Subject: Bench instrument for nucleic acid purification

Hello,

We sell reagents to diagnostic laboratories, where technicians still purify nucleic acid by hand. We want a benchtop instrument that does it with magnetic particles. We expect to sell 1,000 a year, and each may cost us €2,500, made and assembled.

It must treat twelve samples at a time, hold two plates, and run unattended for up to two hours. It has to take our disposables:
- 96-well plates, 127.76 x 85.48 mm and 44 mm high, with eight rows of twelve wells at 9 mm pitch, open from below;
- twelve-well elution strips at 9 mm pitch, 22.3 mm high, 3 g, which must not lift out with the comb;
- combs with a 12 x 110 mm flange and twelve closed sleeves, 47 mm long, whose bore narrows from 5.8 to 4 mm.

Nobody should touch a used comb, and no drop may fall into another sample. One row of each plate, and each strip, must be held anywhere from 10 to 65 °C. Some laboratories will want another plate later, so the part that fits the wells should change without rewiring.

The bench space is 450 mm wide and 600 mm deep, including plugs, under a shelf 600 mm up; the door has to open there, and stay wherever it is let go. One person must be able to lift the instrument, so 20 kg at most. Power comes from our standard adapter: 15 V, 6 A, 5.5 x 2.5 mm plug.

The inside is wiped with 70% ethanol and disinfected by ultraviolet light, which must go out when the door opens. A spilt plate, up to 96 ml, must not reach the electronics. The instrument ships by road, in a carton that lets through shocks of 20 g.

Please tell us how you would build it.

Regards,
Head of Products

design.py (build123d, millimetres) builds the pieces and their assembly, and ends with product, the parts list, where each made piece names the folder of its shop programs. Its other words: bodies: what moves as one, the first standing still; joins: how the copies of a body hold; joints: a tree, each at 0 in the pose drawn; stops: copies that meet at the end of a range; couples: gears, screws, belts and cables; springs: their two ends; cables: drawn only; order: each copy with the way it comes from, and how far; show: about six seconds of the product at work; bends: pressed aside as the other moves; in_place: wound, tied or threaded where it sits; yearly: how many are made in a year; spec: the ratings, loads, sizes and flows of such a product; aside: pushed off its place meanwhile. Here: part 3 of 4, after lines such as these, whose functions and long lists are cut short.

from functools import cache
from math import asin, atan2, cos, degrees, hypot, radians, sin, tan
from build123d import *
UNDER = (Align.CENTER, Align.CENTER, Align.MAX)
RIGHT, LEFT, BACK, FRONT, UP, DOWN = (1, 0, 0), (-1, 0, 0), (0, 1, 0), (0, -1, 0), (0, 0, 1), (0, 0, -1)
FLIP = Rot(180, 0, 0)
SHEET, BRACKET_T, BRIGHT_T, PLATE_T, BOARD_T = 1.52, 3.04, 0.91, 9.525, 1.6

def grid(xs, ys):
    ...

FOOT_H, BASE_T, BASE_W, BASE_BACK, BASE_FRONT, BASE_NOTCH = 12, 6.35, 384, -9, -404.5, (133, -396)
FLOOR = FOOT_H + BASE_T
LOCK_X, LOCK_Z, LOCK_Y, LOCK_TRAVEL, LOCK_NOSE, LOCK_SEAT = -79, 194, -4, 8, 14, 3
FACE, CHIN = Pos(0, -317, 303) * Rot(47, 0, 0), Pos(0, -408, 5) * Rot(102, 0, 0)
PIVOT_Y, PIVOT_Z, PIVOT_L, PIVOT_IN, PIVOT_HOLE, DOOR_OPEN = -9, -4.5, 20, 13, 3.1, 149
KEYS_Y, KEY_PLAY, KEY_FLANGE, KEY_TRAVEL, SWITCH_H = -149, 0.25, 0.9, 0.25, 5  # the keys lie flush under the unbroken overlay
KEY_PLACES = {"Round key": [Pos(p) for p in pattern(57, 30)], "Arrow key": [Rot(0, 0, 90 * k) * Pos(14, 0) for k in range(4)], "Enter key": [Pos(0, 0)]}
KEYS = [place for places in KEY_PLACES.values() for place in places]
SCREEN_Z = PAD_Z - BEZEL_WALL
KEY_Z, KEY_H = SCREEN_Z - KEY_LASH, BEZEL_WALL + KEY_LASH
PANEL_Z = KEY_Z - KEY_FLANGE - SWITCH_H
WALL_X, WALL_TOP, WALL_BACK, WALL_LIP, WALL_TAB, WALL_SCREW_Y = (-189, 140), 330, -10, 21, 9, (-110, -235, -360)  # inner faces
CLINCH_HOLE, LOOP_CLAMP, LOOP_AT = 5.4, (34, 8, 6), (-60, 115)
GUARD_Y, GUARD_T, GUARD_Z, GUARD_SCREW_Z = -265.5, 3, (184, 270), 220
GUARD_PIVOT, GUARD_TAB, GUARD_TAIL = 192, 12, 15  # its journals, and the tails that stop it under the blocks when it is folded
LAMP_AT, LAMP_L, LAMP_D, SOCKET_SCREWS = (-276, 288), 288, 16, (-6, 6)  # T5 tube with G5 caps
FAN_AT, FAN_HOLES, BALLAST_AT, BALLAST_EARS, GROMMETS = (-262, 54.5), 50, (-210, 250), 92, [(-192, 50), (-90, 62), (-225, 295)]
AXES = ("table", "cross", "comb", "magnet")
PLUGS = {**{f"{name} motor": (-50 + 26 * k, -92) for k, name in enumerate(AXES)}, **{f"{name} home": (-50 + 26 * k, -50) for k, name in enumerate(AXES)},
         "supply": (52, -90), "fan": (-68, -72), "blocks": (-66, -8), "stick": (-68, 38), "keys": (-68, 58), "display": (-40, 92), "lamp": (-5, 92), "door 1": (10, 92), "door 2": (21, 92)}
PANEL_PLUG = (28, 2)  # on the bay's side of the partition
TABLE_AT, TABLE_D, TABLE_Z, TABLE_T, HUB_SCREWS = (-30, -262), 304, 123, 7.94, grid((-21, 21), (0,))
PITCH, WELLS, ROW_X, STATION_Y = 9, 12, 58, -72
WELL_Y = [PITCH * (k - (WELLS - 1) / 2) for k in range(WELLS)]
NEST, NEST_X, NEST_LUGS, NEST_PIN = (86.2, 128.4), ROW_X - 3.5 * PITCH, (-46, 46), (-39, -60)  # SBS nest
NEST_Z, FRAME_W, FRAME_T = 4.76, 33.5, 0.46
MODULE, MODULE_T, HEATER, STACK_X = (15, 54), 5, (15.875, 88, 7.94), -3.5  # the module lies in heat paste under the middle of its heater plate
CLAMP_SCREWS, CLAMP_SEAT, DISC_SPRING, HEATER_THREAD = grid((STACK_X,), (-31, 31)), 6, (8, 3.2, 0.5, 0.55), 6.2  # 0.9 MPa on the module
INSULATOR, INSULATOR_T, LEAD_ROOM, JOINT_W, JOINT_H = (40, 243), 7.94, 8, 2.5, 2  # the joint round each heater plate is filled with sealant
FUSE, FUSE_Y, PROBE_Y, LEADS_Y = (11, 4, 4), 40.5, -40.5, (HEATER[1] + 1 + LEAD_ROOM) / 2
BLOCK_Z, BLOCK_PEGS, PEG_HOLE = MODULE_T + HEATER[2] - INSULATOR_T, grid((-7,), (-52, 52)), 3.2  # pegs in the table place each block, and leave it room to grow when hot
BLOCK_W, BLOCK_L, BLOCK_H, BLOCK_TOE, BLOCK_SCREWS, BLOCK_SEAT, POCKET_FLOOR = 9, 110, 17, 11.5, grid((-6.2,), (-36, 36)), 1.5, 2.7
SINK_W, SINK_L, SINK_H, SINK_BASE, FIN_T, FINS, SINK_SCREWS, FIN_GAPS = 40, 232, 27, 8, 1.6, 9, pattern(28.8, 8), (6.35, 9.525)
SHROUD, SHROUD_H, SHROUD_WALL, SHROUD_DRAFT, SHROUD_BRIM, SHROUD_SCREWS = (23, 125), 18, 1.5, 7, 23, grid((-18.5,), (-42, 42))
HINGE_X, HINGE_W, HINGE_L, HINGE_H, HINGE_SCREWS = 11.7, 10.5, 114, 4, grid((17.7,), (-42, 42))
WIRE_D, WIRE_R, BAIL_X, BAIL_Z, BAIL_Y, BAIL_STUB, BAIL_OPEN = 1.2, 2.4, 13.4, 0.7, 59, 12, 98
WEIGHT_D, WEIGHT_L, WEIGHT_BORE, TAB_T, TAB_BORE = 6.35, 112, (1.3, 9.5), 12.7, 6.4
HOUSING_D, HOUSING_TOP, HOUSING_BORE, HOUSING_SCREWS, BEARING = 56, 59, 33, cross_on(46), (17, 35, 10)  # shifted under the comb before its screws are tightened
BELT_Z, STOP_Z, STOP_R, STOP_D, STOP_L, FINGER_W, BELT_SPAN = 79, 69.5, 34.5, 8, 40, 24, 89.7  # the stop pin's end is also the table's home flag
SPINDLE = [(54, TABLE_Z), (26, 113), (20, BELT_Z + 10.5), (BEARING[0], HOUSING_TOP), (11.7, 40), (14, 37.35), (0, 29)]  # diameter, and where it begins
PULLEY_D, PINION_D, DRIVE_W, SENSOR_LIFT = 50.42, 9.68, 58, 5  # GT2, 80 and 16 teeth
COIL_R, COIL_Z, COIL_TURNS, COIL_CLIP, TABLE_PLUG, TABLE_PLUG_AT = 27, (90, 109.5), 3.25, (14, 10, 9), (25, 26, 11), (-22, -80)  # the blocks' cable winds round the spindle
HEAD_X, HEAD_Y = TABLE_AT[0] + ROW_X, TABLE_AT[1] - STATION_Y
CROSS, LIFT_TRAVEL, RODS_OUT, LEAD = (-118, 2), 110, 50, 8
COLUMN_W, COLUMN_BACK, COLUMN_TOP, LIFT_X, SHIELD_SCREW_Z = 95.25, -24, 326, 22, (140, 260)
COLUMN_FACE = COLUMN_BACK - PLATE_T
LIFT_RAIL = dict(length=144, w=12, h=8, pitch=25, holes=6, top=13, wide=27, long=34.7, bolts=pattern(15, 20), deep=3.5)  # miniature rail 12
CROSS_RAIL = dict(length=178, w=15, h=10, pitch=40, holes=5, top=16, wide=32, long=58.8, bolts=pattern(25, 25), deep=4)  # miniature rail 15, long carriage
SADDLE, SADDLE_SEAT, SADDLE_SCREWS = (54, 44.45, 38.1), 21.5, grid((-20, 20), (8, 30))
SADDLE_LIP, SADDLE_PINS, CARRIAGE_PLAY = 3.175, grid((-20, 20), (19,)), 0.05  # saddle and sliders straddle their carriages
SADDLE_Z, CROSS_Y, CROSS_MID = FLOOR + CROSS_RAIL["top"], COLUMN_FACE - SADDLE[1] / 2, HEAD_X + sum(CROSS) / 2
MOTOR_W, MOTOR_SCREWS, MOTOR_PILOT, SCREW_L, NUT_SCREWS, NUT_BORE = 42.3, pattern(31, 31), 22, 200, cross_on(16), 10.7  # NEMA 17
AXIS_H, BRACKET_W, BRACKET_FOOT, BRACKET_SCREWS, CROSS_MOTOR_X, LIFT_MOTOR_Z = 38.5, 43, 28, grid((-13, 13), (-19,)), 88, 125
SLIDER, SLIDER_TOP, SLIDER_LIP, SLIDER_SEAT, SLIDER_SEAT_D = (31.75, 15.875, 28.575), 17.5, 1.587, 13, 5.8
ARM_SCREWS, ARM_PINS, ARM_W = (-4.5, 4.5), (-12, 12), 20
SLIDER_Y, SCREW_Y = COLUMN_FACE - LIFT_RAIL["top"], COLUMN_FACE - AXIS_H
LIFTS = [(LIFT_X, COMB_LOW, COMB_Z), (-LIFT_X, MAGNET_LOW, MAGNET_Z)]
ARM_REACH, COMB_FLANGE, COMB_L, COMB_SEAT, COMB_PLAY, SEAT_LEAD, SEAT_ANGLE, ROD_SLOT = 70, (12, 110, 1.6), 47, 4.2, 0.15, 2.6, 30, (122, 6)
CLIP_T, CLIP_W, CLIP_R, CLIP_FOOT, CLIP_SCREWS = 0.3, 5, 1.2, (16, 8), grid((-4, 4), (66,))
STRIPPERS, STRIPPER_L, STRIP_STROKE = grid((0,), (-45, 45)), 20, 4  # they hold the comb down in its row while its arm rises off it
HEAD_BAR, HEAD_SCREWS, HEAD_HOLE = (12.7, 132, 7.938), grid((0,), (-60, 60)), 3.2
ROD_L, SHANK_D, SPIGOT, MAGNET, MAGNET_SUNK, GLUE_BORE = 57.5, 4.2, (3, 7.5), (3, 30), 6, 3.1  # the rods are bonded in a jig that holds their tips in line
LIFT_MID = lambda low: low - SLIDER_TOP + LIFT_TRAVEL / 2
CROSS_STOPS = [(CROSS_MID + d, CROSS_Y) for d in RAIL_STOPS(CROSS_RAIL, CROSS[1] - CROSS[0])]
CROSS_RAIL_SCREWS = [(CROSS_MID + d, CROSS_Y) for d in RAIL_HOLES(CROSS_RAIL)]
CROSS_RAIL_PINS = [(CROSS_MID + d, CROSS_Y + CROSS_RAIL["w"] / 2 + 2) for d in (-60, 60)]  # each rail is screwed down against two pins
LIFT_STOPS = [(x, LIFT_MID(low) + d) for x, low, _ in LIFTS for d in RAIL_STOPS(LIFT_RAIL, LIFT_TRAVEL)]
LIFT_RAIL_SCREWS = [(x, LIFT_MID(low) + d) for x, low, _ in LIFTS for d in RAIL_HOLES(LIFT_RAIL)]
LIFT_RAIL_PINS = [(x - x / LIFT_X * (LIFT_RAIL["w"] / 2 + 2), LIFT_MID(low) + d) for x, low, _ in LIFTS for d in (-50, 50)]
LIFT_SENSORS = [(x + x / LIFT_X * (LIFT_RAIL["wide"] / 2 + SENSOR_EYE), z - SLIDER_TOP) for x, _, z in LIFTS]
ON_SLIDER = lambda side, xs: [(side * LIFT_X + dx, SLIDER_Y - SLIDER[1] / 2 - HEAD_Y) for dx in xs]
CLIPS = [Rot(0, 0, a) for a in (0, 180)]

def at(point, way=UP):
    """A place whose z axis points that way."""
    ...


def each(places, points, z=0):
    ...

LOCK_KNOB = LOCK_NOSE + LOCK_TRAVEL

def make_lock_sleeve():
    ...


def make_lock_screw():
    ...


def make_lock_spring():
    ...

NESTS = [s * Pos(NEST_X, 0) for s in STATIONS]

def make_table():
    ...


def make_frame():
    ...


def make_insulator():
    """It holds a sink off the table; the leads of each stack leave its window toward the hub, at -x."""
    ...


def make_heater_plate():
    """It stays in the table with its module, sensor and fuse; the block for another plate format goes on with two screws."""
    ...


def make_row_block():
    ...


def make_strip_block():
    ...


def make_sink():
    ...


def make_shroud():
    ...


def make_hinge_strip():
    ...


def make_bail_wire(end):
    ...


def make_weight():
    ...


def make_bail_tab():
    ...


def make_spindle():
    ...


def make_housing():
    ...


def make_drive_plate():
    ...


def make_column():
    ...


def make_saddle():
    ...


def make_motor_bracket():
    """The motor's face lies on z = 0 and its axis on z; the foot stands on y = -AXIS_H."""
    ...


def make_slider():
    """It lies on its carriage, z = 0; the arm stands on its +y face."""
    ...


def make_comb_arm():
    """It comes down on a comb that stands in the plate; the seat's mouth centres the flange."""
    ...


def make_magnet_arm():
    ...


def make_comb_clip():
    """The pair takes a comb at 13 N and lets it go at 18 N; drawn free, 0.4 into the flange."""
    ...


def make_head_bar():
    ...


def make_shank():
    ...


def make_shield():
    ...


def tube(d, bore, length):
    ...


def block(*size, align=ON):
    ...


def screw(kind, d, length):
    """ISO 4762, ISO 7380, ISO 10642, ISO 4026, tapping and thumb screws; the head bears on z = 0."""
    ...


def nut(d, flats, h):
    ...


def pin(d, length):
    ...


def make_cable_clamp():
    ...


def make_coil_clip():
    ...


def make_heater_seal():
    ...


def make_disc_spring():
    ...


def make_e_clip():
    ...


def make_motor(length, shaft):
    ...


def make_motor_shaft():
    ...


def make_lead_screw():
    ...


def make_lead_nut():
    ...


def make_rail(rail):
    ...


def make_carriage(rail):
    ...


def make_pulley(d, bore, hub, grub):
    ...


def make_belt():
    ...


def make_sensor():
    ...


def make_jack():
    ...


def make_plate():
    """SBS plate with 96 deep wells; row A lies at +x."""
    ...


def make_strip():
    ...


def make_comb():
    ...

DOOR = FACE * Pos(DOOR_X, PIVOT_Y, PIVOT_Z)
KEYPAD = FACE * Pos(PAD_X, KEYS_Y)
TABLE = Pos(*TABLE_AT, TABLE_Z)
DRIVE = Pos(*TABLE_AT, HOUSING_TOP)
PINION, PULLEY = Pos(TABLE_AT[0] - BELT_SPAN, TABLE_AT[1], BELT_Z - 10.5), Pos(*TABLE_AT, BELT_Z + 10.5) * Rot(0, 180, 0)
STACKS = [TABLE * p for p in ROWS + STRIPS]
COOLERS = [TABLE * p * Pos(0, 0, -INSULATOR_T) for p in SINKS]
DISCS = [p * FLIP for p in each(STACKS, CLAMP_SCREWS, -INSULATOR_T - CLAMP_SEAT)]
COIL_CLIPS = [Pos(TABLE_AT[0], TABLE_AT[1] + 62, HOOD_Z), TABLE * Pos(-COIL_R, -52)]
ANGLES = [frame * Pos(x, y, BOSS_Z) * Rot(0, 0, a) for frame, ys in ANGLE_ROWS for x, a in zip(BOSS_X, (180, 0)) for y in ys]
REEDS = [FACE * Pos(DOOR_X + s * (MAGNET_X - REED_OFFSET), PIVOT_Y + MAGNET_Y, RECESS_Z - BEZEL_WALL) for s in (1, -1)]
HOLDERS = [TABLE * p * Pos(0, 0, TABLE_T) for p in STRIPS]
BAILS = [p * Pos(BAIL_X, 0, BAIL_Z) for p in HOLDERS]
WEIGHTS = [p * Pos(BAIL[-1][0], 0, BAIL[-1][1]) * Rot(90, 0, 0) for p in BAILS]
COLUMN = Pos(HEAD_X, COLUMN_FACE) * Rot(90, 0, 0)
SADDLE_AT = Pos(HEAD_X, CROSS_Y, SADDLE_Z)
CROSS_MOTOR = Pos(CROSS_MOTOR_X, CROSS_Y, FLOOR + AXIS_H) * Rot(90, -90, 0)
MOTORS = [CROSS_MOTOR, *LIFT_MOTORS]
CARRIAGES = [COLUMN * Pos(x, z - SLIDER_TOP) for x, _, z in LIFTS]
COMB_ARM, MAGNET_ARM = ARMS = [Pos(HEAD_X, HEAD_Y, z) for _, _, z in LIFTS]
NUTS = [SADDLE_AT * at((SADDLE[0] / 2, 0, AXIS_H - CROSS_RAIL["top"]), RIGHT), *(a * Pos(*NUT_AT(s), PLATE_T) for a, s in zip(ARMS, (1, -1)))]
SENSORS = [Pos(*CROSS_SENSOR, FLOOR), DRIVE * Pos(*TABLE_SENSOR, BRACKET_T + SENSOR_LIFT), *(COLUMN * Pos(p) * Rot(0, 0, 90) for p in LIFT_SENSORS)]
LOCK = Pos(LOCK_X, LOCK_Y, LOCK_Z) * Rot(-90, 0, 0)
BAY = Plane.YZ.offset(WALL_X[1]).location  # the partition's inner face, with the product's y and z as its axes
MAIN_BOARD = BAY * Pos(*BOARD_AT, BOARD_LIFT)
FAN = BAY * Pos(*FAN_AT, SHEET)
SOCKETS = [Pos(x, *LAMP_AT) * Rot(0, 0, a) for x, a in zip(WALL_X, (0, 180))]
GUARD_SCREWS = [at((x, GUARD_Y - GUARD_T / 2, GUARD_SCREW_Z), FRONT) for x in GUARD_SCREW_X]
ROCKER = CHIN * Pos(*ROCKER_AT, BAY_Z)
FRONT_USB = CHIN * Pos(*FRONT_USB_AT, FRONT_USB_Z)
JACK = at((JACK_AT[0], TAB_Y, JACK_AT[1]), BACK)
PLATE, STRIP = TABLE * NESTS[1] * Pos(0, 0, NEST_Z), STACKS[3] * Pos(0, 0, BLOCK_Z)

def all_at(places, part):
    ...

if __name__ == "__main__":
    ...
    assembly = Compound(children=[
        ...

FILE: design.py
        JACK * make_jack(),  # DC socket-1
        JACK * Pos(0, 0, -SHEET) * FLIP * nut(12, 14, 2.5),  # DC socket nut-1
        LOCK * make_lock_sleeve(),  # Lock sleeve-1
        LOCK * Pos(0, 0, -SHEET) * FLIP * nut(12, 18, 6),  # Lock nut-1
        LOCK * Pos(0, 0, LOCK_SEAT) * make_lock_spring(),  # Lock spring-1
        LOCK * make_lock_screw(),  # Lock screw-1
        LOCK * Pos(0, 0, -8.7) * make_e_clip(),  # Lock clip-1
        Pos(*TABLE_AT, FLOOR) * make_housing(),  # Housing-1
        *all_at([p * FLIP for p in each([Pos(TABLE_AT)], HOUSING_SCREWS, FOOT_H)], screw("cap", 4, 14)),  # Housing screw
        *all_at([DRIVE * Pos(0, 0, -k * BEARING[2]) for k in (2, 1)], tube(BEARING[1], 23.2, BEARING[2])),  # Bearing outer ring
        *all_at([DRIVE * Pos(0, 0, -k * BEARING[2]) for k in (2, 1)], tube(22.8, BEARING[0], BEARING[2])),  # Bearing inner ring
        DRIVE * make_drive_plate(),  # Drive plate-1
        *all_at(each([DRIVE], HOUSING_SCREWS, BRACKET_T), screw("button", 4, 10)),  # Drive plate screw
        TABLE * make_spindle(),  # Spindle-1
        DRIVE * Pos(0, 0, -2 * BEARING[2]) * FLIP * nut(14, 21, 7),  # Spindle nut-1
        at((TABLE_AT[0], TABLE_AT[1] - STOP_R, STOP_Z), BACK) * pin(STOP_D, STOP_L),  # Table stop pin-1
        PULLEY * make_pulley(PULLEY_D, SPINDLE[2][0], 32, 4),  # Table pulley-1
        PULLEY * at((0, SPINDLE[2][0] / 2 + 6, 3), BACK) * screw("grub", 4, 6),  # Pulley set screw-1
        DRIVE * Pos(-BELT_SPAN, 0) * make_motor(34, 5),  # Table motor-1
        DRIVE * Pos(-BELT_SPAN, 0) * make_motor_shaft(),  # Table motor shaft-1
        *all_at(each([DRIVE * Pos(-BELT_SPAN, 0)], MOTOR_SCREWS, BRACKET_T), screw("cap", 3, 6)),  # Table motor screw
        PINION * make_pulley(PINION_D, 5, 13, 3),  # Motor pulley-1
        PINION * at((0, 6, 3), BACK) * screw("grub", 3, 4),  # Motor pulley set screw-1
        Pos(*TABLE_AT, BELT_Z) * make_belt(),  # Belt-1
        TABLE * make_table(),  # Turntable-1
        *all_at(each([TABLE], HUB_SCREWS, TABLE_T - 0.12), screw("sunk", 4, 16)),  # Hub screw
        *all_at(each([TABLE * p for p in NESTS], [NEST_PIN]), pin(2, 16)),  # Nest pin
        *all_at(each(STACKS, BLOCK_PEGS), pin(3, 8)),  # Block peg
        *all_at([TABLE * p * Pos(0, 0, NEST_Z - FRAME_T) for p in NESTS], make_frame()),  # Block frame
        *all_at(COOLERS, make_sink()),  # Heat sink
        *all_at([p * FLIP for p in each(COOLERS, SINK_SCREWS, -SINK_BASE)], screw("cap", 3, 20)),  # Sink screw
        *all_at(COOLERS, make_insulator()),  # Insulator
        *all_at(each(STACKS, [(STACK_X, 0)], -INSULATOR_T), block(*MODULE, MODULE_T)),  # Peltier module
        *all_at([p * Pos(0, 0, BLOCK_Z) for p in STACKS], make_heater_plate()),  # Heater plate
        *all_at([p * Pos(0, 0, NEST_Z - FRAME_T) for p in STACKS], make_heater_seal()),  # Heater seal
        *all_at(DISCS, make_disc_spring()),  # Disc spring
        *all_at([p * Pos(0, 0, DISC_SPRING[3]) for p in DISCS], screw("cap", 3, 16)),  # Module screw
        *all_at([p * FLIP for p in each(STACKS, [(STACK_X, PROBE_Y)], BLOCK_Z - HEATER[2])], pin(3.8, 3)),  # Thermistor
        *all_at(each(STACKS, [(STACK_X, FUSE_Y)], BLOCK_Z - HEATER[2]), block(*FUSE, align=UNDER)),  # Thermal fuse
        *all_at(COIL_CLIPS, make_coil_clip()),  # Coil clip
        TABLE * Pos(TABLE_PLUG_AT) * block(*TABLE_PLUG, align=UNDER),  # Table connector-1
        *all_at([p * Pos(0, 0, BLOCK_Z) for p in STACKS[:2]], make_row_block()),  # Row block
        *all_at([p * Pos(0, 0, BLOCK_Z) for p in STACKS[2:]], make_strip_block()),  # Strip block
        *all_at(each(STACKS, BLOCK_SCREWS, BLOCK_Z + BLOCK_SEAT), screw("button", 3, 6)),  # Block screw
        *all_at(HOLDERS, make_shroud()),  # Shroud
        *all_at(each(HOLDERS, SHROUD_SCREWS, SHROUD_WALL), screw("button", 3, 8)),  # Shroud screw
        *all_at(HOLDERS, make_hinge_strip()),  # Hinge strip
        *all_at(each(HOLDERS, HINGE_SCREWS, HINGE_H), screw("button", 3, 10)),  # Hinge strip screw
        *all_at(BAILS, make_bail_wire(-1)),  # Outer bail wire
        *all_at(BAILS, make_bail_wire(1)),  # Inner bail wire
        *all_at(WEIGHTS, make_weight()),  # Bail weight
        *all_at([p * Pos(0, 0, WEIGHT_L / 2 - TAB_T) for p in WEIGHTS], make_bail_tab()),  # Bail tab
        Pos(CROSS_MID, CROSS_Y, FLOOR) * make_rail(CROSS_RAIL),  # Cross rail-1
        Pos(HEAD_X, CROSS_Y, FLOOR) * make_carriage(CROSS_RAIL),  # Cross carriage-1
        *all_at(each([Pos()], CROSS_RAIL_SCREWS, FLOOR + CROSS_RAIL["h"] - 4.5), screw("cap", 3, 10)),  # Cross rail screw
        *all_at(each([Pos()], CROSS_STOPS, FOOT_H), pin(4, 20)),  # Cross stop
        *all_at(each([Pos()], CROSS_RAIL_PINS, FLOOR - 5.5) + each([COLUMN], LIFT_RAIL_PINS, -5.5), pin(4, 8)),  # Rail pin
        SADDLE_AT * make_saddle(),  # Saddle-1
        *all_at(each([SADDLE_AT], CROSS_RAIL["bolts"], SADDLE_SEAT), screw("cap", 3, 25)),  # Saddle screw
        COLUMN * make_column(),  # Column-1
        *all_at([COLUMN * Pos(x, SADDLE_Z + z, -PLATE_T) for x, z in SADDLE_PINS], pin(4, 16)),  # Column pin
        *all_at([COLUMN * Pos(x, SADDLE_Z + z, -PLATE_T) * FLIP for x, z in SADDLE_SCREWS], screw("cap", 4, 16)),  # Column screw
        *all_at(MOTORS, make_motor_bracket()),  # Motor bracket
        *all_at([m * at((x, BRACKET_T - AXIS_H, z), BACK) for m in MOTORS for x, z in BRACKET_SCREWS], screw("button", 4, 10)),  # Bracket screw
        *all_at(MOTORS, make_motor(40, 8)),  # Screw motor
        *all_at(MOTORS, make_lead_screw()),  # Lead screw
        *all_at(each(MOTORS, MOTOR_SCREWS, BRACKET_T), screw("cap", 3, 6)),  # Motor screw
        *all_at(NUTS, make_lead_nut()),  # Lead nut
        *all_at(each(NUTS, NUT_SCREWS, 3.5), screw("cap", 3, 10)),  # Nut screw
        *all_at([COLUMN * Pos(x, LIFT_MID(low)) * Rot(0, 0, 90) for x, low, _ in LIFTS], make_rail(LIFT_RAIL)),  # Lift rail
        *all_at([p * Rot(0, 0, 90) for p in CARRIAGES], make_carriage(LIFT_RAIL)),  # Lift carriage
        *all_at(each([COLUMN], LIFT_RAIL_SCREWS, LIFT_RAIL["h"] - 4.5), screw("cap", 3, 8)),  # Lift rail screw
        *all_at(each([COLUMN], LIFT_STOPS, -8), pin(4, 20)),  # Lift stop
        *all_at([p * Pos(0, 0, LIFT_RAIL["top"]) for p in CARRIAGES], make_slider()),  # Slider
        *all_at(each([p * Rot(0, 0, 90) for p in CARRIAGES], LIFT_RAIL["bolts"], LIFT_RAIL["top"] + SLIDER_SEAT), screw("cap", 3, 16)),  # Slider screw
        COMB_ARM * make_comb_arm(),  # Comb arm-1
        MAGNET_ARM * make_magnet_arm(),  # Magnet arm-1
        *all_at([a * Pos(*p, PLATE_T) for a, s in zip(ARMS, (1, -1)) for p in ON_SLIDER(s, ARM_SCREWS)], screw("cap", 4, 16)),  # Arm screw
        *all_at([a * Pos(*p, -5) for a, s in zip(ARMS, (1, -1)) for p in ON_SLIDER(s, ARM_PINS)], pin(3, 10)),  # Arm pin
        *all_at([COMB_ARM * p * Pos(0, 0, PLATE_T) for p in CLIPS], make_comb_clip()),  # Comb clip
        *all_at(each([COMB_ARM * p for p in CLIPS], CLIP_SCREWS, PLATE_T + CLIP_T), screw("button", 3, 6)),  # Clip screw
        MAGNET_ARM * make_head_bar(),  # Head bar-1
        *all_at(each([MAGNET_ARM], STRIPPERS, -STRIPPER_L), pin(3, STRIPPER_L)),  # Stripper pin
        *all_at(each([MAGNET_ARM], grid((0,), WELL_Y), -HEAD_BAR[2]), make_shank()),  # Rod shank
        *all_at(each([MAGNET_ARM], grid((0,), WELL_Y), -HEAD_BAR[2] - ROD_L), pin(*MAGNET)),  # Rod magnet
        *all_at(each([MAGNET_ARM], HEAD_SCREWS, PLATE_T), screw("thumb", 3, 16)),  # Head thumb screw
        Pos(HEAD_X, 0) * make_shield(),  # Shield-1
        *all_at([at((HEAD_X + s * (COLUMN_W / 2 + BRIGHT_T), COLUMN_BACK - PLATE_T / 2, z), (s, 0, 0)) for s in (-1, 1) for z in SHIELD_SCREW_Z], screw("button", 3, 6)),  # Shield screw
        *all_at([BAY * Pos(LOOP_AT) * FLIP, Pos(HEAD_X + COLUMN_W / 2 + BRIGHT_T - WALL_X[1], 0) * BAY * Pos(LOOP_AT)], make_cable_clamp()),  # Cable clamp
        *all_at(SENSORS, make_sensor()),  # Home sensor
        *all_at([p * Pos(0, 0, 6) for p in SENSORS[:1] + SENSORS[2:]], screw("button", 3, 10)),  # Sensor screw
        SENSORS[1] * FLIP * tube(6, 3.2, SENSOR_LIFT),  # Sensor spacer-1
        SENSORS[1] * Pos(0, 0, 6) * screw("button", 3, 16),  # Table sensor screw-1
        PLATE * make_plate(),  # Deep-well plate-1

        STRIP * make_strip(),  # Elution strip-1
        COMB_ARM * Pos(0, 0, COMB_SEAT) * make_comb(),  # Tip comb-1
    ])


def made(folder, material, finish, **more):
    return {"folder": folder, "material": material, "finish": finish, **more}


def unit(name, material, finish, grams, **more):
    return {"bought": name, "material": material, "finish": finish, "grams": grams, **more}


def thread(male, d, pitch, start, end):
    return {"male": male, "d": d, "pitch": pitch, "from": list(start), "to": list(end)}


def tapped(points, top, depth):
    return [thread(False, 3, 0.5, (*p, top), (*p, top - depth)) for p in points]


def n(name, last, first=1):
    return [f"{name}-{k}" for k in range(first, last + 1)]


def one(*names, k=1):
    return [f"{name}-{k}" for name in names]


def put(copies, way, travel=30):
    return {"put": [copies] if isinstance(copies, str) else copies, "from": list(way), "travel": travel}


def reach(copy, way, *moves):
    """A screw that is brought to its hole through the chamber."""
    return {"put": [copy], "path": [[14 * v for v in way], *(list(m) for m in moves if any(m))]}


def spot(place, *point):
    return list((place * Pos(*point)).position) if point else list(place.position)


def axis(place, sign=1):
    return list(Plane(place).z_dir * sign)


def joint(name, kind, on, place, way=None, span=None, **more):
    return {"name": name, "type": kind, "on": on, "moves": name, "at": spot(place), "axis": list(way or axis(place)), **({"range": list(span)} if span else {}), **more}


def lead(d, *points, finish="black plastic"):
    """A cable that runs straight between points on the frame, or (body, point), and is rounded at each."""
    knots = [(p[0], Vector(p[1])) if isinstance(p[0], str) else ("frame", Vector(p)) for p in points]
    through = []
    for k, ((body, a), (next_body, b)) in enumerate(zip(knots, knots[1:]), 2):
        way, trim = (b - a).normalized(), min(15, 0.4 * (b - a).length)
        through += [[body, list(a + way * trim * (k > 2)), list(way)], [next_body, list(b - way * trim * (k < len(knots))), list(way)]]
    return {"d": d, "finish": finish, "through": through}


def on(body, place, *points):
    return [(body, spot(place, *p)) for p in points]


def plug(name, pin=0):
    """A cable's start on a plug of the main board."""
    x, y = PLUGS[name]
    return on("frame", MAIN_BOARD, (x + pin, y, BOARD_T), (x + pin, y, 18))


def grommet(k, shift=0):
    """Through the partition, from the bay into the chamber."""
    y, z = GROMMETS[k]
    return on("frame", BAY, (y + shift, z, 14), (y + shift, z, -10))


def act(name, joint, curve, grip, where, by):
    return {"act": name, "joint": joint, "from": curve[0][0], "to": curve[-1][0], "grip": grip, "at": where, "hold": "Base-1", "by": by, "curve": curve, "source": "worked"}


AL, SHEET_AL, STAINLESS, PALE, DARK = "aluminium 6061-T6", "aluminium 5052-H32", "stainless steel 304", "#dfe1e6 plastic", "#3c3d42 anodised aluminium"
SCREW_MOTOR, TABLE_MOTOR = "NEMA 17 stepper, 40 long, with screw Tr8 x 8 x 200 and nut, 0.42 N m, 3 W", "NEMA 17 stepper, 34 long, D shaft 5, 0.26 N m, 3 W"
LIFT_GUIDE, CROSS_GUIDE = "profile rail and carriage miniature 12, standard, 144 long, 2.84 kN", "profile rail and carriage miniature 15, long, 178 long, 6.37 kN"
ROCKER_SWITCH, KEY_SWITCH, FAN_UNIT = "rectangular rocker switch 21 x 24, cut-out 19.2 x 22, 2-pole, 10 A", "tactile switch 6 x 6 x 5, surface mount, 2.5 N", "axial fan 60 x 60 x 25, 12 V 2 W, 38 m3/h"
FRICTION, SEALANT = "torque insert 7 x 12, knurled body, shaft 3 with flat, 0.5 N m", "MS polymer sealant, non-slump, -40 to 100 C"
RIVET = unit("aluminium blind rivet 3.2 x 6, dome head", "aluminium AlMg3.5", "#4a4d55 paint", 0.3, set=True)
A2 = {"material": STAINLESS, "finish": "stainless steel"}
STANDARD = {
    "ISO7380 M4x8": ["Foot screw", "Cover screw", "Duct screw", "Angle screw"], "ISO7380 M4x10": ["Drive plate screw", "Bracket screw"],
    "ISO7380 M3x6": ["Socket screw", "Board screw", "Clip screw", "Shield screw", "Block screw"], "ISO7380 M3x8": ["Pane screw", "Shroud screw"],
    "ISO7380 M3x10": ["Guard block screw", "Hinge strip screw", "Sensor screw"], "ISO7380 M3x16": ["Table sensor screw"],
    "ISO4762 M3x6": ["Table motor screw", "Motor screw"], "ISO4762 M3x8": ["Lift rail screw"], "ISO4762 M3x10": ["Cross rail screw", "Nut screw"], "ISO4762 M3x20": ["Sink screw"],
    "ISO4762 M3x16": ["Slider screw", "Module screw"], "ISO4762 M3x25": ["Saddle screw"], "ISO4762 M4x14": ["Housing screw", "Deck screw"], "ISO4762 M4x16": ["Column screw", "Arm screw"],
    "ISO10642 M4x10": ["Wall screw"], "ISO10642 M4x16": ["Hub screw"], "CLINCH M4": ["Wall nut", "Angle nut"], "STUD M4x10": ["Deck stud"], "NYLON M3": ["Pane washer"],
    "TAPPING 3.5x9.5": ["Bezel screw", "Apron screw"], "TAPPING 2.2x6.5": ["USB screw", "Panel screw"], "TAPPING 4.8x9.5": ["Fan screw"],
    "ISO4026 M3x5": ["Pivot set screw"], "ISO4026 M3x4": ["Motor pulley set screw"], "ISO4026 M4x6": ["Pulley set screw"],
    "ISO2338 4x20": ["Cross stop", "Lift stop"], "ISO2338 8x40": ["Table stop pin"], "ISO2338 4x8": ["Rail pin"], "ISO2338 4x16": ["Column pin"],
    "ISO2338 3x10": ["Arm pin"], "ISO2338 3x20": ["Stripper pin"], "ISO2338 3x8": ["Block peg"],
    "BEARING 6003": ["Bearing outer ring", "Bearing inner ring"], "ISO4035 M14x1.5": ["Spindle nut"], "ISO4035 M12x1": ["Lock nut"], "DIN6799 5": ["Lock clip"],
    "STANDOFF M3x12": ["Standoff"], "MAGNET 4x2": ["Door magnet"], "MAGNET 3x30": ["Rod magnet"], "FOOT 4x3": ["Bumper"]}
KEY_COPIES = [copy for name, places in KEY_PLACES.items() for copy in n(name, len(places))]
OUT, IN, CHIN_OUT, CHIN_IN = axis(FACE), axis(FACE, -1), axis(CHIN), axis(CHIN, -1)
SLOPE_DOWN = axis(FACE * Rot(90, 0, 0))
BAIL_COPIES = [one("Outer bail wire", "Inner bail wire", "Bail weight", "Bail tab", k=k) for k in (1, 2)]
TABLE_STOP = round(degrees(atan2(FINGER_W / 2, HOUSING_D / 2 + BRACKET_T) + asin(STOP_D / 2 / hypot(FINGER_W / 2, HOUSING_D / 2 + BRACKET_T))), 1)
TURNS, BELT_RATIO = 360 / LEAD, 5  # degrees of a motor for 1 mm of its slide, and for a degree of the table
LIFT, COMB_DOWN, LOADING = (-LIFT_TRAVEL, 0), {"comb lift drive": -LIFT_TRAVEL * TURNS}, {"door": DOOR_OPEN, "table drive": -180 * BELT_RATIO}
SLIDES = [("cross", CROSS, RIGHT, "frame", {}), ("comb lift", LIFT, UP, "cross", {}), ("magnet lift", LIFT, UP, "cross", {"after": COMB_DOWN})]
BOTH = lambda mm: {"comb lift": mm, "magnet lift": mm}
GUARD_FREE = {"door": DOOR_OPEN, "guard screw 1": 14 * 360, "guard screw 2": 14 * 360}


def lift_copies(k):
    return one("Lift carriage", "Slider", k=k) + n("Slider screw", 4 * k, 4 * k - 3) + n("Arm screw", 2 * k, 2 * k - 1) + n("Arm pin", 2 * k, 2 * k - 1) + [f"Lead nut-{k + 1}"] + n("Nut screw", 4 * k + 4, 4 * k + 1)


def motor_steps(k, way, foot):
    return [put(f"Motor bracket-{k}", foot), put(n("Bracket screw", 2 * k, 2 * k - 1), foot),
            {"put": one("Screw motor", "Lead screw", k=k), "from": [-v for v in way], "travel": 210}, put(n("Motor screw", 4 * k, 4 * k - 3), way, 8)]


def angle_steps(k, screw_copy, way):
    return [{"group": f"angle {k}", "steps": [{"put": [f"Fascia angle-{k}"]}, put(f"Angle nut-{k}", axis(ANGLES[k - 1] * Rot(0, -90, 0)))]}, put(f"@angle {k}", way), put(screw_copy, way)]


PAIR = ((-1, "red plastic"), (1, "black plastic"))
BAY_MID, TOWER = 174, Pos(HEAD_X, 0)
LOOP = lambda y: [*grommet(1), (130, -88, 85), (137, y, 92), (137, y, 210), *on("cross", TOWER, (51.5, y, 210), (51.5, y, 79))]  # 240 free between its clamps, for a span of 175 at most
EIGHTHS = round(8 * COIL_TURNS)
COIL = [("frame" if k < EIGHTHS / 2 else "table", spot(Pos(TABLE_AT) * Rot(0, 0, 45 * k), 0, COIL_R, COIL_Z[0] + (COIL_Z[1] - COIL_Z[0]) * (k - 1) / (EIGHTHS - 1))) for k in range(1, EIGHTHS + 1)]
CLIPPED = lambda body, k: on(body, COIL_CLIPS[k], (0, 12, -COIL_CLIP[2] / 2), (0, -14, -COIL_CLIP[2] / 2))
CABLES = [  # plugs, which are crimped on after threading, and cable ties are left out
    *[lead(2, *on("frame", JACK, (3 * s, 0, -14), (3 * s, 0, -26)), (178 + 2 * s, -90, 28), (178 + 2 * s, -330, 28), *on("frame", ROCKER, (5.5 * s, -3.5, -36), (5.5 * s, -3.5, -20)), finish=f) for s, f in PAIR],
    *[lead(2, *plug("supply", 2.5 * s), (184 + 2 * s, -90, 40), (184 + 2 * s, -330, 40), *on("frame", ROCKER, (5.5 * s, 3.5, -36), (5.5 * s, 3.5, -20)), finish=f) for s, f in PAIR],
    *[lead(1.2, *plug("fan", s), (165, -200, 100 + s), *on("frame", FAN, (42, 20 + s, 8), (30, 20 + s, 8)), finish=f) for s, f in PAIR],
    *[lead(1.2, *plug("lamp", s), (BAY_MID, -140, 276), *on("frame", BAY * Pos(BALLAST_AT), (52, 10 + s, 12), (40, 10 + s, 12)), finish=f) for s, f in PAIR],
    *[lead(1.2, *on("frame", BAY * Pos(BALLAST_AT), (-15 + s, 15, 12), (-15 + s, 28, 14)), *grommet(2, s), *way, *on("frame", socket, (12 + s, side * 20, 0), (12 + s, side * 10, 0)), finish="white plastic")
      for s, _ in PAIR for socket, side, way in ((SOCKETS[0], 1, [(112, -262, 306), (90, -270, 308), (-140, -270, 308), (-165, -252, 298)]), (SOCKETS[1], -1, []))],
    *[lead(1.2, *plug(f"door {k}", s), (BAY_MID, -200, 312), *grommet(2, 3 * s), (134, -262, 305), *on("frame", FACE, (134 + s, 25, -23), (134 + s, -170, -22), (112, -182 + s, -20), (96, -216 + s, -20)),
           *on("frame", reed, (26, s - 7, -4), (18, s, -2), (10, s, -2)), finish=f) for k, reed in enumerate(REEDS, 1) for s, f in PAIR],
    lead(4, *plug("display"), (BAY_MID - 6, -200, 318), (BAY_MID - 10, -285, 290), *on("frame", FACE, (160, -20, -22), (160, -20, SCREEN_Z - 4))),
    lead(3, *plug("keys"), (BAY_MID + 6, -220, 222), (BAY_MID - 6, -340, 195), *on("frame", KEYPAD * Pos(PANEL_PLUG), (0, 0, -28), (0, 0, PANEL_Z - BOARD_T))),
    lead(4, *plug("stick"), (BAY_MID, -220, 180), (165, -340, 110), *on("frame", FRONT_USB, (0, 0, -26), (0, 0, -10))),
    lead(3.5, *plug("table motor"), *grommet(0, 4.5), (40, -185, 24), (-80, -195, 26), *on("frame", DRIVE * Pos(-BELT_SPAN, 0), (0, 36, -29), (0, MOTOR_W / 2, -29))),
    lead(2.5, *plug("table home"), *grommet(0, 1), (70, -230, 40), (25, -296, 66), *on("frame", SENSORS[1], (24, 0, 3), (9, 0, 3))),
    lead(3.5, *plug("cross motor"), *grommet(1, 3), *on("frame", CROSS_MOTOR, (-MOTOR_W / 2 - 8, 0, -35), (-MOTOR_W / 2, 0, -35))),
    lead(2.5, *plug("cross home"), *grommet(1, -3), (90, -92, 24), *on("frame", SENSORS[0], (24, 0, 3), (9, 0, 3))),
    *[lead(3.5, *plug(f"{name} motor"), *LOOP(-70 + 5 * k), *on("cross", TOWER, (x, -98, 79), (x, -100, 90), (x, SCREW_Y - MOTOR_W / 2, 90))) for k, (name, (x, *_)) in enumerate(zip(AXES[2:], LIFTS))],
    *[lead(2.5, *plug(f"{name} home"), *LOOP(-55 + 5 * k), *on("cross", TOWER * Pos(0, COLUMN_FACE - 3), (1.1 * x, -6, 79), (1.1 * x, 0, 92), (1.1 * x, 0, z - 24), (x, 0, z - 9)))
      for k, (name, (x, z)) in enumerate(zip(AXES[2:], LIFT_SENSORS))],
    # a coiled 16-core cable takes the table's turn by winding and unwinding between its two clips
    lead(6, *plug("blocks"), (168, -165, 110), *grommet(0, -3.5), (60, -190, 62), (-10, -180, 80), *CLIPPED("frame", 0), (TABLE_AT[0], TABLE_AT[1] + 32, COIL_Z[0] + 1), *COIL,
         *on("table", TABLE, (-COIL_R, -24, COIL_Z[1] - TABLE_Z)), *CLIPPED("table", 1), *on("table", TABLE * Pos(TABLE_PLUG_AT), (-4, TABLE_PLUG[1] / 2, -5))),
    # from the connector round the hub into each insulator; each module is in series with its plate's cut-out
    *[lead(1, *on("table", TABLE * Pos(TABLE_PLUG_AT), (3 * s, -TABLE_PLUG[1] / 2, z), (3 * s, -22, z)), *on("table", TABLE, *[(x + s, y + s, z) for x, y in ((33, -96), *way)]),
           *on("table", stack, (25 * side, LEADS_Y + s, z), *[(STACK_X + x, y, z) for x, y in ends]), finish=f)
      for stack, side, way in zip(STACKS, (-1, -1, 1, 1), ([], *2 * [[(33, 40), (-33, 40)]], [])) for s, f in PAIR
      for z, ends in ((-6, [(7.5 * s, LEADS_Y + s), (7.5 * s, FUSE_Y + 3), (-6.5, MODULE[1] / 2) if s < 0 else (FUSE[0] / 2, FUSE_Y)]),
                      (-4.5 + s / 2, [(8.8, LEADS_Y + s), (8.8, PROBE_Y + s), (1.8, PROBE_Y + s / 2)]))],
    *[lead(1, *on("table", stack * Pos(STACK_X, 0, -5.5), (-FUSE[0] / 2, FUSE_Y, 0), (-6.5, 36, 0), (6.5, 35, 0), (6.5, MODULE[1] / 2, 0)), finish="red plastic") for stack in STACKS]]

product = {
    "name": "Magnetic particle nucleic acid purification instrument",
    "yearly": 1000,
    "pieces": {
        "Base": made("base", AL, "aluminium"), "Cover": made("cover", SHEET_AL, "#4a4d55 paint"), "Left wall": made("left_wall", SHEET_AL, DARK),
        "Partition": made("partition", SHEET_AL, DARK), "Brace": made("brace", SHEET_AL, DARK), "Deck": made("deck", STAINLESS, "stainless steel"),
        "Deck rim": made("deck_rim", STAINLESS, "stainless steel"), "Hood": made("hood", SHEET_AL, "aluminium"), "Bulkhead": made("bulkhead", SHEET_AL, "aluminium"),
        "Air seal": made("air_seal", "foam", "black rubber"), "Fascia angle": made("fascia_angle", SHEET_AL, "aluminium"), "Screen window": made("screen_window", "acrylic", "clear"),
        "Bezel": made("bezel", "ABS", PALE), "Apron": made("apron", "ABS", PALE), "Keypad overlay": made("overlay", "PET", "clear", flexible=True),
        **{name: made(name.lower().replace(" ", "_"), "ABS", "#2e3033 plastic") for name in KEY_PLACES},
        "Panel board": made("panel_board", "FR4", "green"), "Main board": made("main_board", "FR4", "green"),
        "Hinge bar": made("hinge_bar", AL, "aluminium"), "Pane": made("pane", "PET", "#3a3238 clear tinted"), "Handle": made("handle", "PVC", "#a9adab plastic"),
        "Guard": made("guard", "PET", "clear"), "Guard block": made("guard_block", "acetal (POM)", "white plastic"),
        "Lock sleeve": made("lock_sleeve", "acetal (POM)", "white plastic", threads=[thread(True, 12, 1, (0, 0, -8), (0, 0, -1.5))]),
        "Lock screw": made("lock_screw", "stainless steel 17-4PH", "stainless steel", threads=[thread(True, 6, 1, (0, 0, -18), (0, 0, -11))]),
        "Lock spring": made("lock_spring", STAINLESS, "stainless steel"),
        "Housing": made("housing", AL, "aluminium"), "Drive plate": made("drive_plate", "structural steel S355", "zinc steel"), "Spindle": made("spindle", AL, "aluminium"),
        "Turntable": made("turntable", AL, "#8e9092 anodised aluminium"), "Block frame": made("block_frame", STAINLESS, "stainless steel"),
        "Heat sink": made("heat_sink", "aluminium 6063-T6", "aluminium"), "Insulator": made("insulator", "acetal (POM)", "#9a9c9e plastic"),
        "Heater plate": made("heater_plate", AL, "aluminium"), "Row block": made("row_block", "aluminium 6063-T6", "aluminium"), "Strip block": made("strip_block", "aluminium 6063-T6", "aluminium"),
        "Shroud": made("shroud", "PP", "#a9adab plastic"), "Hinge strip": made("hinge_strip", "PVC", "#a9adab plastic"),
        "Outer bail wire": made("outer_bail_wire", STAINLESS, "stainless steel"), "Inner bail wire": made("inner_bail_wire", STAINLESS, "stainless steel"),
        "Bail weight": made("bail_weight", "stainless steel 303", "stainless steel"), "Bail tab": made("bail_tab", AL, "aluminium"),
        "Saddle": made("saddle", AL, "aluminium"), "Column": made("column", AL, "aluminium", threads=[thread(False, 6, 1, (0, LOCK_Z, 0), (0, LOCK_Z, -PLATE_T))]),
        "Motor bracket": made("motor_bracket", SHEET_AL, "aluminium"), "Slider": made("slider", AL, "aluminium"),
        "Comb arm": made("comb_arm", AL, "aluminium"), "Magnet arm": made("magnet_arm", AL, "aluminium"),
        "Comb clip": made("comb_clip", "stainless spring steel 301", "stainless steel", flexible=True),
        "Head bar": made("head_bar", AL, "aluminium"), "Rod shank": made("rod_shank", "stainless steel 430", "stainless steel"), "Shield": made("shield", STAINLESS, "stainless steel"),
        **{name: {"bought": size, **(A2 if size.startswith("ISO") else {})} for size, names in STANDARD.items() for name in names},
        "Cover rivet": RIVET, "Brace rivet": RIVET, "Ballast rivet": RIVET,
        "Foot": unit("rubber foot 20 x 12, screw hole M4, 9 kg", "rubber", "black rubber", 4),
        "Grommet": unit("rubber grommet, hole 20, bore 14, panel 1.5", "rubber", "black rubber", 2),
        "Pivot pin": unit("hardened stainless dowel ISO 8734 C1, 3 x 20", "stainless steel 420", "ground steel", 1.1),
        "Nest pin": unit("hardened stainless dowel ISO 8734 C1, 2 x 16", "stainless steel 420", "ground steel", 0.4),
        "Cable clamp": unit("self-adhesive flat cable clamp 34 x 8 x 6", "pa66", "black plastic", 1),
        "Coil clip": unit("self-adhesive cable clip for 6 mm, 14 x 10 x 9", "pa66", "black plastic", 1),
        "Table connector": unit("wire-to-wire plug and socket, 2 x 8 at 3 mm, 5 A, mated, on an adhesive mount", "pa66", "black plastic", 7),
        "Heater seal": unit(SEALANT, "rubber", "#9a9c9e rubber", 1.6), "Corner seal": unit(SEALANT, "rubber", "#9a9c9e rubber", 0.1),
        "Wall seal": unit(SEALANT, "rubber", "#9a9c9e rubber", 0.7),
        "Disc spring": unit("disc spring 8 x 3.2 x 0.5, 0.7 high, 357 N at 0.55", "spring steel", "blackened steel", 0.2),
        "Sensor spacer": unit("aluminium spacer 6 x 3.2 x 5", "aluminium", "aluminium", 0.3),
        "Friction hinge": unit(FRICTION, "steel", "stainless steel", 3), "Friction shaft": unit(FRICTION, "steel", "ground steel", 1),
        "Deck post": unit("hexagon standoff M4 x 95, female-female", "aluminium", "aluminium", 10.5, threads=[thread(False, 4, 0.7, (0, 0, a), (0, 0, b)) for a, b in ((0, 12), (95, 83))]),
        "Guard thumb screw": unit("knurled thumb screw M3 x 10, with collar, head 12 x 7.5", "stainless steel 303", "black plastic", 3.7, threads=[thread(True, 3, 0.5, (0, 0, 0), (0, 0, -10))]),
        "Head thumb screw": unit("knurled thumb screw M3 x 16, with collar, head 12 x 7.5", "stainless steel 303", "stainless steel", 4, threads=[thread(True, 3, 0.5, (0, 0, 0), (0, 0, -16))]),
        "Power switch": unit(ROCKER_SWITCH, "pa66", "black plastic", 4.9), "Power rocker": unit(ROCKER_SWITCH, "pa66", "black plastic", 1.6),
        "Key switch": unit(KEY_SWITCH, "pa66", "black plastic", 0.2), "Key plunger": unit(KEY_SWITCH, "pa66", "black plastic", 0.05),
        "Fan": unit(FAN_UNIT, "PBT", "black plastic", 35), "Fan rotor": unit(FAN_UNIT, "PBT", "black plastic", 20),
        "Display": unit("colour TFT display module 5 inch, 480 x 800, SPI, 5 V 1 W", "glass", "#2b2a2c plastic", 60),
        "Front USB socket": unit("USB A panel socket with two ears and lead", "steel", "stainless steel", 8),
        "USB A socket": unit("USB A board socket, right angle", "steel", "stainless steel", 2), "USB B socket": unit("USB B board socket, right angle", "steel", "stainless steel", 3),
        "DC socket": unit("DC barrel socket, panel 5.5 x 2.5, M12, 24 V 7 A", "brass", "nickel", 6, threads=[thread(True, 12, 1, (0, 0, 0), (0, 0, -14))]),
        "DC socket nut": unit("panel nut M12 x 1", "brass", "nickel", 1.5, threads=[thread(False, 12, 1, (0, 0, 0), (0, 0, 2.5))]),
        "Door switch": unit("reed switch 20 x 5 x 4, normally open, 1 A", "ABS", "black plastic", 1),
        "UV lamp": unit("UV-C lamp T5 16 x 288, G5, 8 W", "quartz glass", "clear", 30),
        "Lamp socket": unit("lamp socket G5, push-in", "PBT", "white plastic", 6, threads=[thread(False, 3, 0.5, (0, d, 3), (6, d, 3)) for d in SOCKET_SCREWS]),
        "Ballast": unit("lamp ballast 15 V DC, for one 8 W tube", "aluminium", "aluminium", 55),
        "Table motor": unit(TABLE_MOTOR, "steel", "black paint", 216, threads=tapped(MOTOR_SCREWS, 0, 4.5)), "Table motor shaft": unit(TABLE_MOTOR, "stainless steel 303", "ground steel", 4),
        "Table pulley": unit("timing pulley GT2, 80 teeth, 6 mm belt, bore 20", "aluminium 6061", "aluminium", 50, threads=[thread(False, 4, 0.7, (0, 10, 3), (0, 16, 3))]),
        "Motor pulley": unit("timing pulley GT2, 16 teeth, 6 mm belt, bore 5", "aluminium 6061", "aluminium", 3.3, threads=[thread(False, 3, 0.5, (0, 2.5, 3), (0, 6.5, 3))]),
        "Belt": unit("timing belt round-tooth 2 mm, 6 wide, endless, 280 long, 140 teeth", "rubber", "black rubber", 2.1, flexible=True),
        "Peltier module": unit("Peltier module 15 x 54 x 5, edge-sealed against dew, 15 V 15 W", "ceramic", "white plastic", 13),
        "Thermistor": unit("NTC thermistor 10k, button probe 3.8 x 3", "brass", "nickel", 0.3),
        "Thermal fuse": unit("thermal fuse 98 C 10 A, 4 x 11", "ceramic", "white plastic", 1),
        "Home sensor": unit("reflective optical sensor 18 x 8 x 6, 5 V", "PC", "black plastic", 1.5),
        "Screw motor": unit(SCREW_MOTOR, "steel", "black paint", 270, threads=tapped(MOTOR_SCREWS, 0, 4.5)),
        "Lead screw": unit(SCREW_MOTOR, STAINLESS, "rolled steel", 68, threads=[thread(True, 8, 2, (0, 0, 3), (0, 0, SCREW_L))]),
        "Lead nut": unit(SCREW_MOTOR, "brass", "brass", 14, threads=[thread(False, 8, 2, (0, 0, -10), (0, 0, 5))]),
        "Cross rail": unit(CROSS_GUIDE, "bearing steel", "ground steel", 190),
        "Cross carriage": unit(CROSS_GUIDE, "bearing steel", "ground steel", 92, threads=tapped(CROSS_RAIL["bolts"], CROSS_RAIL["top"], CROSS_RAIL["deep"])),
        "Lift rail": unit(LIFT_GUIDE, "bearing steel", "ground steel", 94),
        "Lift carriage": unit(LIFT_GUIDE, "bearing steel", "ground steel", 34, threads=tapped(LIFT_RAIL["bolts"], LIFT_RAIL["top"], LIFT_RAIL["deep"])),
        # the ware that it works on
        "Deep-well plate": unit("96 deep-well plate, SBS, 44 high", "PP medical", "white plastic", 65, prop=True),
        "Elution strip": unit("elution strip, 12 wells at 9", "PP medical", "white plastic", 3, prop=True),
        "Tip comb": unit("tip comb, 12 sleeves at 9", "PP medical", "white plastic", 6, prop=True)},
    "bodies": {
        "frame": ["Base-1"],
        "door": one("Hinge bar", "Pane", "Handle", "Friction shaft", "Pivot pin") + n("Door magnet", 2) + n("Pane washer", 3) + n("Pane screw", 3) + n("Pivot set screw", 2),
        "guard": ["Guard-1"], "power": ["Power rocker-1"], "fan": ["Fan rotor-1"], "lock": one("Lock screw", "Lock clip"),
        **{f"guard screw {k}": [f"Guard thumb screw-{k}"] for k in (1, 2)},
        **{f"key {k}": [copy, f"Key plunger-{k}"] for k, copy in enumerate(KEY_COPIES, 1)},  # a key only rests on its plunger
        "table": one("Turntable", "Spindle", "Spindle nut", "Table stop pin", "Table pulley", "Pulley set screw", "Table connector") + ["Coil clip-2"]
        + [c for name in ("Bearing inner ring", "Hub screw", "Nest pin", "Block frame", "Heat sink", "Insulator", "Row block", "Strip block", "Shroud", "Hinge strip") for c in n(name, 2)]
        + [c for name in ("Heater plate", "Heater seal", "Peltier module", "Thermistor", "Thermal fuse", "Shroud screw", "Hinge strip screw") for c in n(name, 4)]
        + [c for name in ("Sink screw", "Module screw", "Disc spring", "Block screw", "Block peg") for c in n(name, 8)],
        "table drive": one("Table motor shaft", "Motor pulley", "Motor pulley set screw"),
        "bail 1": BAIL_COPIES[0], "bail 2": BAIL_COPIES[1],
        "cross": one("Cross carriage", "Saddle", "Column", "Lead nut", "Shield") + ["Cable clamp-2"] + n("Lift rail", 2) + n("Lift rail screw", 12) + n("Motor bracket", 3, 2) + n("Bracket screw", 6, 3)
        + [c for name in ("Saddle screw", "Column screw", "Nut screw", "Lift stop", "Shield screw") for c in n(name, 4)] + n("Screw motor", 3, 2) + n("Motor screw", 12, 5) + n("Home sensor", 4, 3) + n("Sensor screw", 3, 2)
        + n("Rail pin", 6, 3) + n("Column pin", 2),
        **{f"{name} drive": [f"Lead screw-{k}"] for k, (name, *_) in enumerate(SLIDES, 1)},
        "comb lift": ["Comb arm-1"] + lift_copies(1) + n("Comb clip", 2) + n("Clip screw", 4),
        "magnet lift": one("Magnet arm", "Head bar") + n("Head thumb screw", 2) + n("Stripper pin", 2) + lift_copies(2) + n("Rod shank", WELLS) + n("Rod magnet", WELLS),  # the head comes off by its thumb screws
        "plate": ["Deep-well plate-1"], "strip": ["Elution strip-1"], "comb": ["Tip comb-1"]},
    "joins": [  # the spindle nut and the screws of motors, lead nuts, rails, arms, pulleys and hub go in with threadlocker, which has no join
        *[[c, "Bezel-1", "glue"] for c in one("Keypad overlay", "Display") + n("Door switch", 2) + n("Bumper", 2)], *[[c, "Handle-1", "glue"] for c in n("Door magnet", 2) + ["Pane-1"]],
        ["Screen window-1", "Keypad overlay-1", "glue"], ["Friction hinge-1", "Bezel-1", "press"], *[[f"Angle nut-{k}", f"Fascia angle-{k}", "press"] for k in range(1, 7)],
        ["Deck rim-1", "Deck-1", "weld"], *[[c, "Deck-1", "press"] for c in n("Deck stud", 4)], *[[c, "Deck-1", "glue"] for c in n("Corner seal", 4) + n("Wall seal", 2)],
        ["Wall seal-1", "Left wall-1", "glue"], ["Wall seal-2", "Partition-1", "glue"],
        ["Air seal-1", "Partition-1", "glue"], ["Coil clip-1", "Hood-1", "glue"], ["Coil clip-2", "Turntable-1", "glue"], ["Table connector-1", "Turntable-1", "glue"],
        *[[c, "Panel board-1", "solder"] for c in n("Key switch", 9)], *[[c, "Main board-1", "solder"] for c in one("USB A socket", "USB B socket")],
        ["Power switch-1", "Apron-1", "snap"], *[["UV lamp-1", c, "snap"] for c in n("Lamp socket", 2)],
        *[[c, "Left wall-1", "press"] for c in n("Wall nut", 3)], *[[c, "Partition-1", "press"] for c in n("Wall nut", 6, 4) + n("Standoff", 6)],  # all self-clinching
        ["Cable clamp-1", "Partition-1", "glue"], ["Cable clamp-2", "Shield-1", "glue"], *[[c, "Partition-1", "snap"] for c in n("Grommet", 3)],
        *[[c, "Base-1", "press"] for c in n("Cross stop", 2) + n("Rail pin", 2)], *[[c, "Column-1", "press"] for c in n("Lift stop", 4) + n("Rail pin", 6, 3) + n("Column pin", 2)],
        *[[c, f"Slider-{k}", "press"] for k in (1, 2) for c in n("Arm pin", 2 * k, 2 * k - 1)], *[[c, "Head bar-1", "press"] for c in n("Stripper pin", 2)],
        *[[c, "Turntable-1", "press"] for c in n("Nest pin", 2) + n("Block peg", 8)], *[[c, "Turntable-1", "glue"] for c in n("Block frame", 2)], ["Table stop pin-1", "Spindle-1", "press"],
        *[[c, f"Heater plate-{k}", "glue"] for k in range(1, 5) for c in one("Thermal fuse", "Thermistor", "Heater seal", k=k)],
        *[[c, "Turntable-1", "glue"] for c in n("Heater seal", 4)],
        *[[c, bail[2], "glue"] for bail in BAIL_COPIES for c in bail if c != bail[2]],
        *[[f"Rod shank-{k}", other, "glue"] for k in range(1, WELLS + 1) for other in ("Head bar-1", f"Rod magnet-{k}")]],
    "joints": [
        joint("door", "hinge", "frame", DOOR, LEFT, (0, DOOR_OPEN), holds_by=one("Friction hinge", "Friction shaft")),
        joint("power", "hinge", "frame", ROCKER * Pos(0, 0, 1), RIGHT, (0, 20), holds_by=one("Power switch", "Power rocker")),
        joint("fan", "hinge", "frame", FAN),
        *[joint(f"key {k}", "slide", "frame", KEYPAD * p * Pos(0, 0, KEY_Z), IN, (0, KEY_TRAVEL), holds_by=one("Key switch", "Key plunger", k=k)) for k, p in enumerate(KEYS, 1)],
        *[joint(f"guard screw {k}", "screw", "frame", p, None, (0, 14 * 360), pitch=0.5, comes_out=True, after={"door": DOOR_OPEN}) for k, p in enumerate(GUARD_SCREWS, 1)],
        joint("guard", "hinge", "frame", Pos(sum(WALL_X) / 2, GUARD_Y, GUARD_PIVOT), RIGHT, (0, 90), holds_by=one("Guard thumb screw", "Guard"), after=GUARD_FREE),
        joint("table", "hinge", "frame", TABLE, UP, (TABLE_STOP - 270, 90 - TABLE_STOP)),
        # a stepper holds by its current and, switched off, by its detent torque; holds_by names its two parts
        joint("table drive", "hinge", "frame", PINION, UP, (BELT_RATIO * (TABLE_STOP - 270), BELT_RATIO * (90 - TABLE_STOP)), holds_by=one("Table motor", "Table motor shaft")),
        *[joint(f"bail {k}", "hinge", "table", p, axis(p * Rot(-90, 0, 0)), (0, BAIL_OPEN), holds_by="hand", after=after) for k, (p, after) in enumerate(zip(BAILS, ({"door": DOOR_OPEN}, LOADING)), 1)],
        *[joint(name, "slide", body, nut_at, way, span, **after) for (name, span, way, body, after), nut_at in zip(SLIDES, NUTS)],
        *[joint(f"{name} drive", "hinge", body, motor, [-v for v in way], [v * TURNS for v in span], holds_by=one("Screw motor", "Lead screw", k=k), **after)
          for k, ((name, span, way, body, after), motor) in enumerate(zip(SLIDES, MOTORS), 1)],
        joint("lock", "turn-slide", "frame", LOCK, FRONT, (0, LOCK_TRAVEL), after={"cross drive": (LOCK_X - HEAD_X) * TURNS}),  # its last 6 mm are screwed into the column
        # plate and strip only lie in their places, and are lifted out by hand
        joint("plate", "slide", "table", PLATE, UP, (0, 30), comes_out=True, holds_by="hand", after=LOADING),
        joint("strip", "slide", "table", STRIP, UP, (0, 25), comes_out=True, holds_by="hand", after={**LOADING, "bail 2": BAIL_OPEN}),
        joint("comb", "slide", "comb lift", COMB_ARM, DOWN, (0, RODS_OUT + 5), comes_out=True, holds_by=one("Comb clip", "Tip comb"))],
    "stops": [
        {"joint": "door", "at": 0, "between": one("Handle", "Bumper")}, {"joint": "door", "at": DOOR_OPEN, "between": one("Pane", "Bezel")},
        *[{"joint": "guard", "at": v, "between": one("Guard", "Guard block")} for v in (0, 90)],
        *[{"joint": "table", "at": v, "between": one("Table stop pin", "Drive plate")} for v in (TABLE_STOP - 270, 90 - TABLE_STOP)],
        *[{"joint": f"bail {k}", "at": v, "between": [f"Outer bail wire-{k}", on]} for k in (1, 2) for v, on in ((0, f"Shroud-{k}"), (BAIL_OPEN, "Turntable-1"))],
        *[{"joint": "cross", "at": v, "between": ["Cross carriage-1", c]} for v, c in zip(CROSS, n("Cross stop", 2))],
        *[{"joint": name, "at": v, "between": [f"Lift carriage-{k}", c]} for k, (name, span, *_) in enumerate(SLIDES[1:], 1) for v, c in zip(span, n("Lift stop", 2 * k, 2 * k - 1))],
        {"joint": "lock.slide", "at": 0, "between": one("Lock clip", "Lock sleeve")}, {"joint": "lock.slide", "at": LOCK_TRAVEL, "between": one("Lock screw", "Lock sleeve")}],
    "couples": [
        {"follows": "table", "drive": "table drive", "between": one("Table pulley", "Motor pulley"), "belt": "Belt-1"},
        *[{"follows": name, "drive": f"{name} drive", "ratio": LEAD / 360, "starts": 4, "between": one("Lead nut", "Lead screw", k=k)} for k, (name, *_) in enumerate(SLIDES, 1)]],
    "bends": [[c, "Tip comb-1"] for c in n("Comb clip", 2)],
    "springs": [{"copy": "Lock spring-1", "from": ["frame", spot(LOCK, 0, 0, LOCK_SEAT)], "to": ["lock", spot(LOCK, 0, 0, LOCK_KNOB)]}],
    "order": [
        {"put": ["Base-1"]}, put(n("Foot", 4), DOWN), put(n("Foot screw", 4), DOWN), put(n("Cross stop", 2) + n("Rail pin", 2), UP),
        put(one("Cross rail", "Cross carriage"), UP), put(n("Cross rail screw", 3), UP), {**put(n("Cross rail screw", 5, 4), UP), "aside": {"Cross carriage-1": [-100, 0, 0]}},
        put("Home sensor-1", UP), put("Sensor screw-1", UP), put("Saddle-1", UP), put(n("Saddle screw", 4), UP, 45),
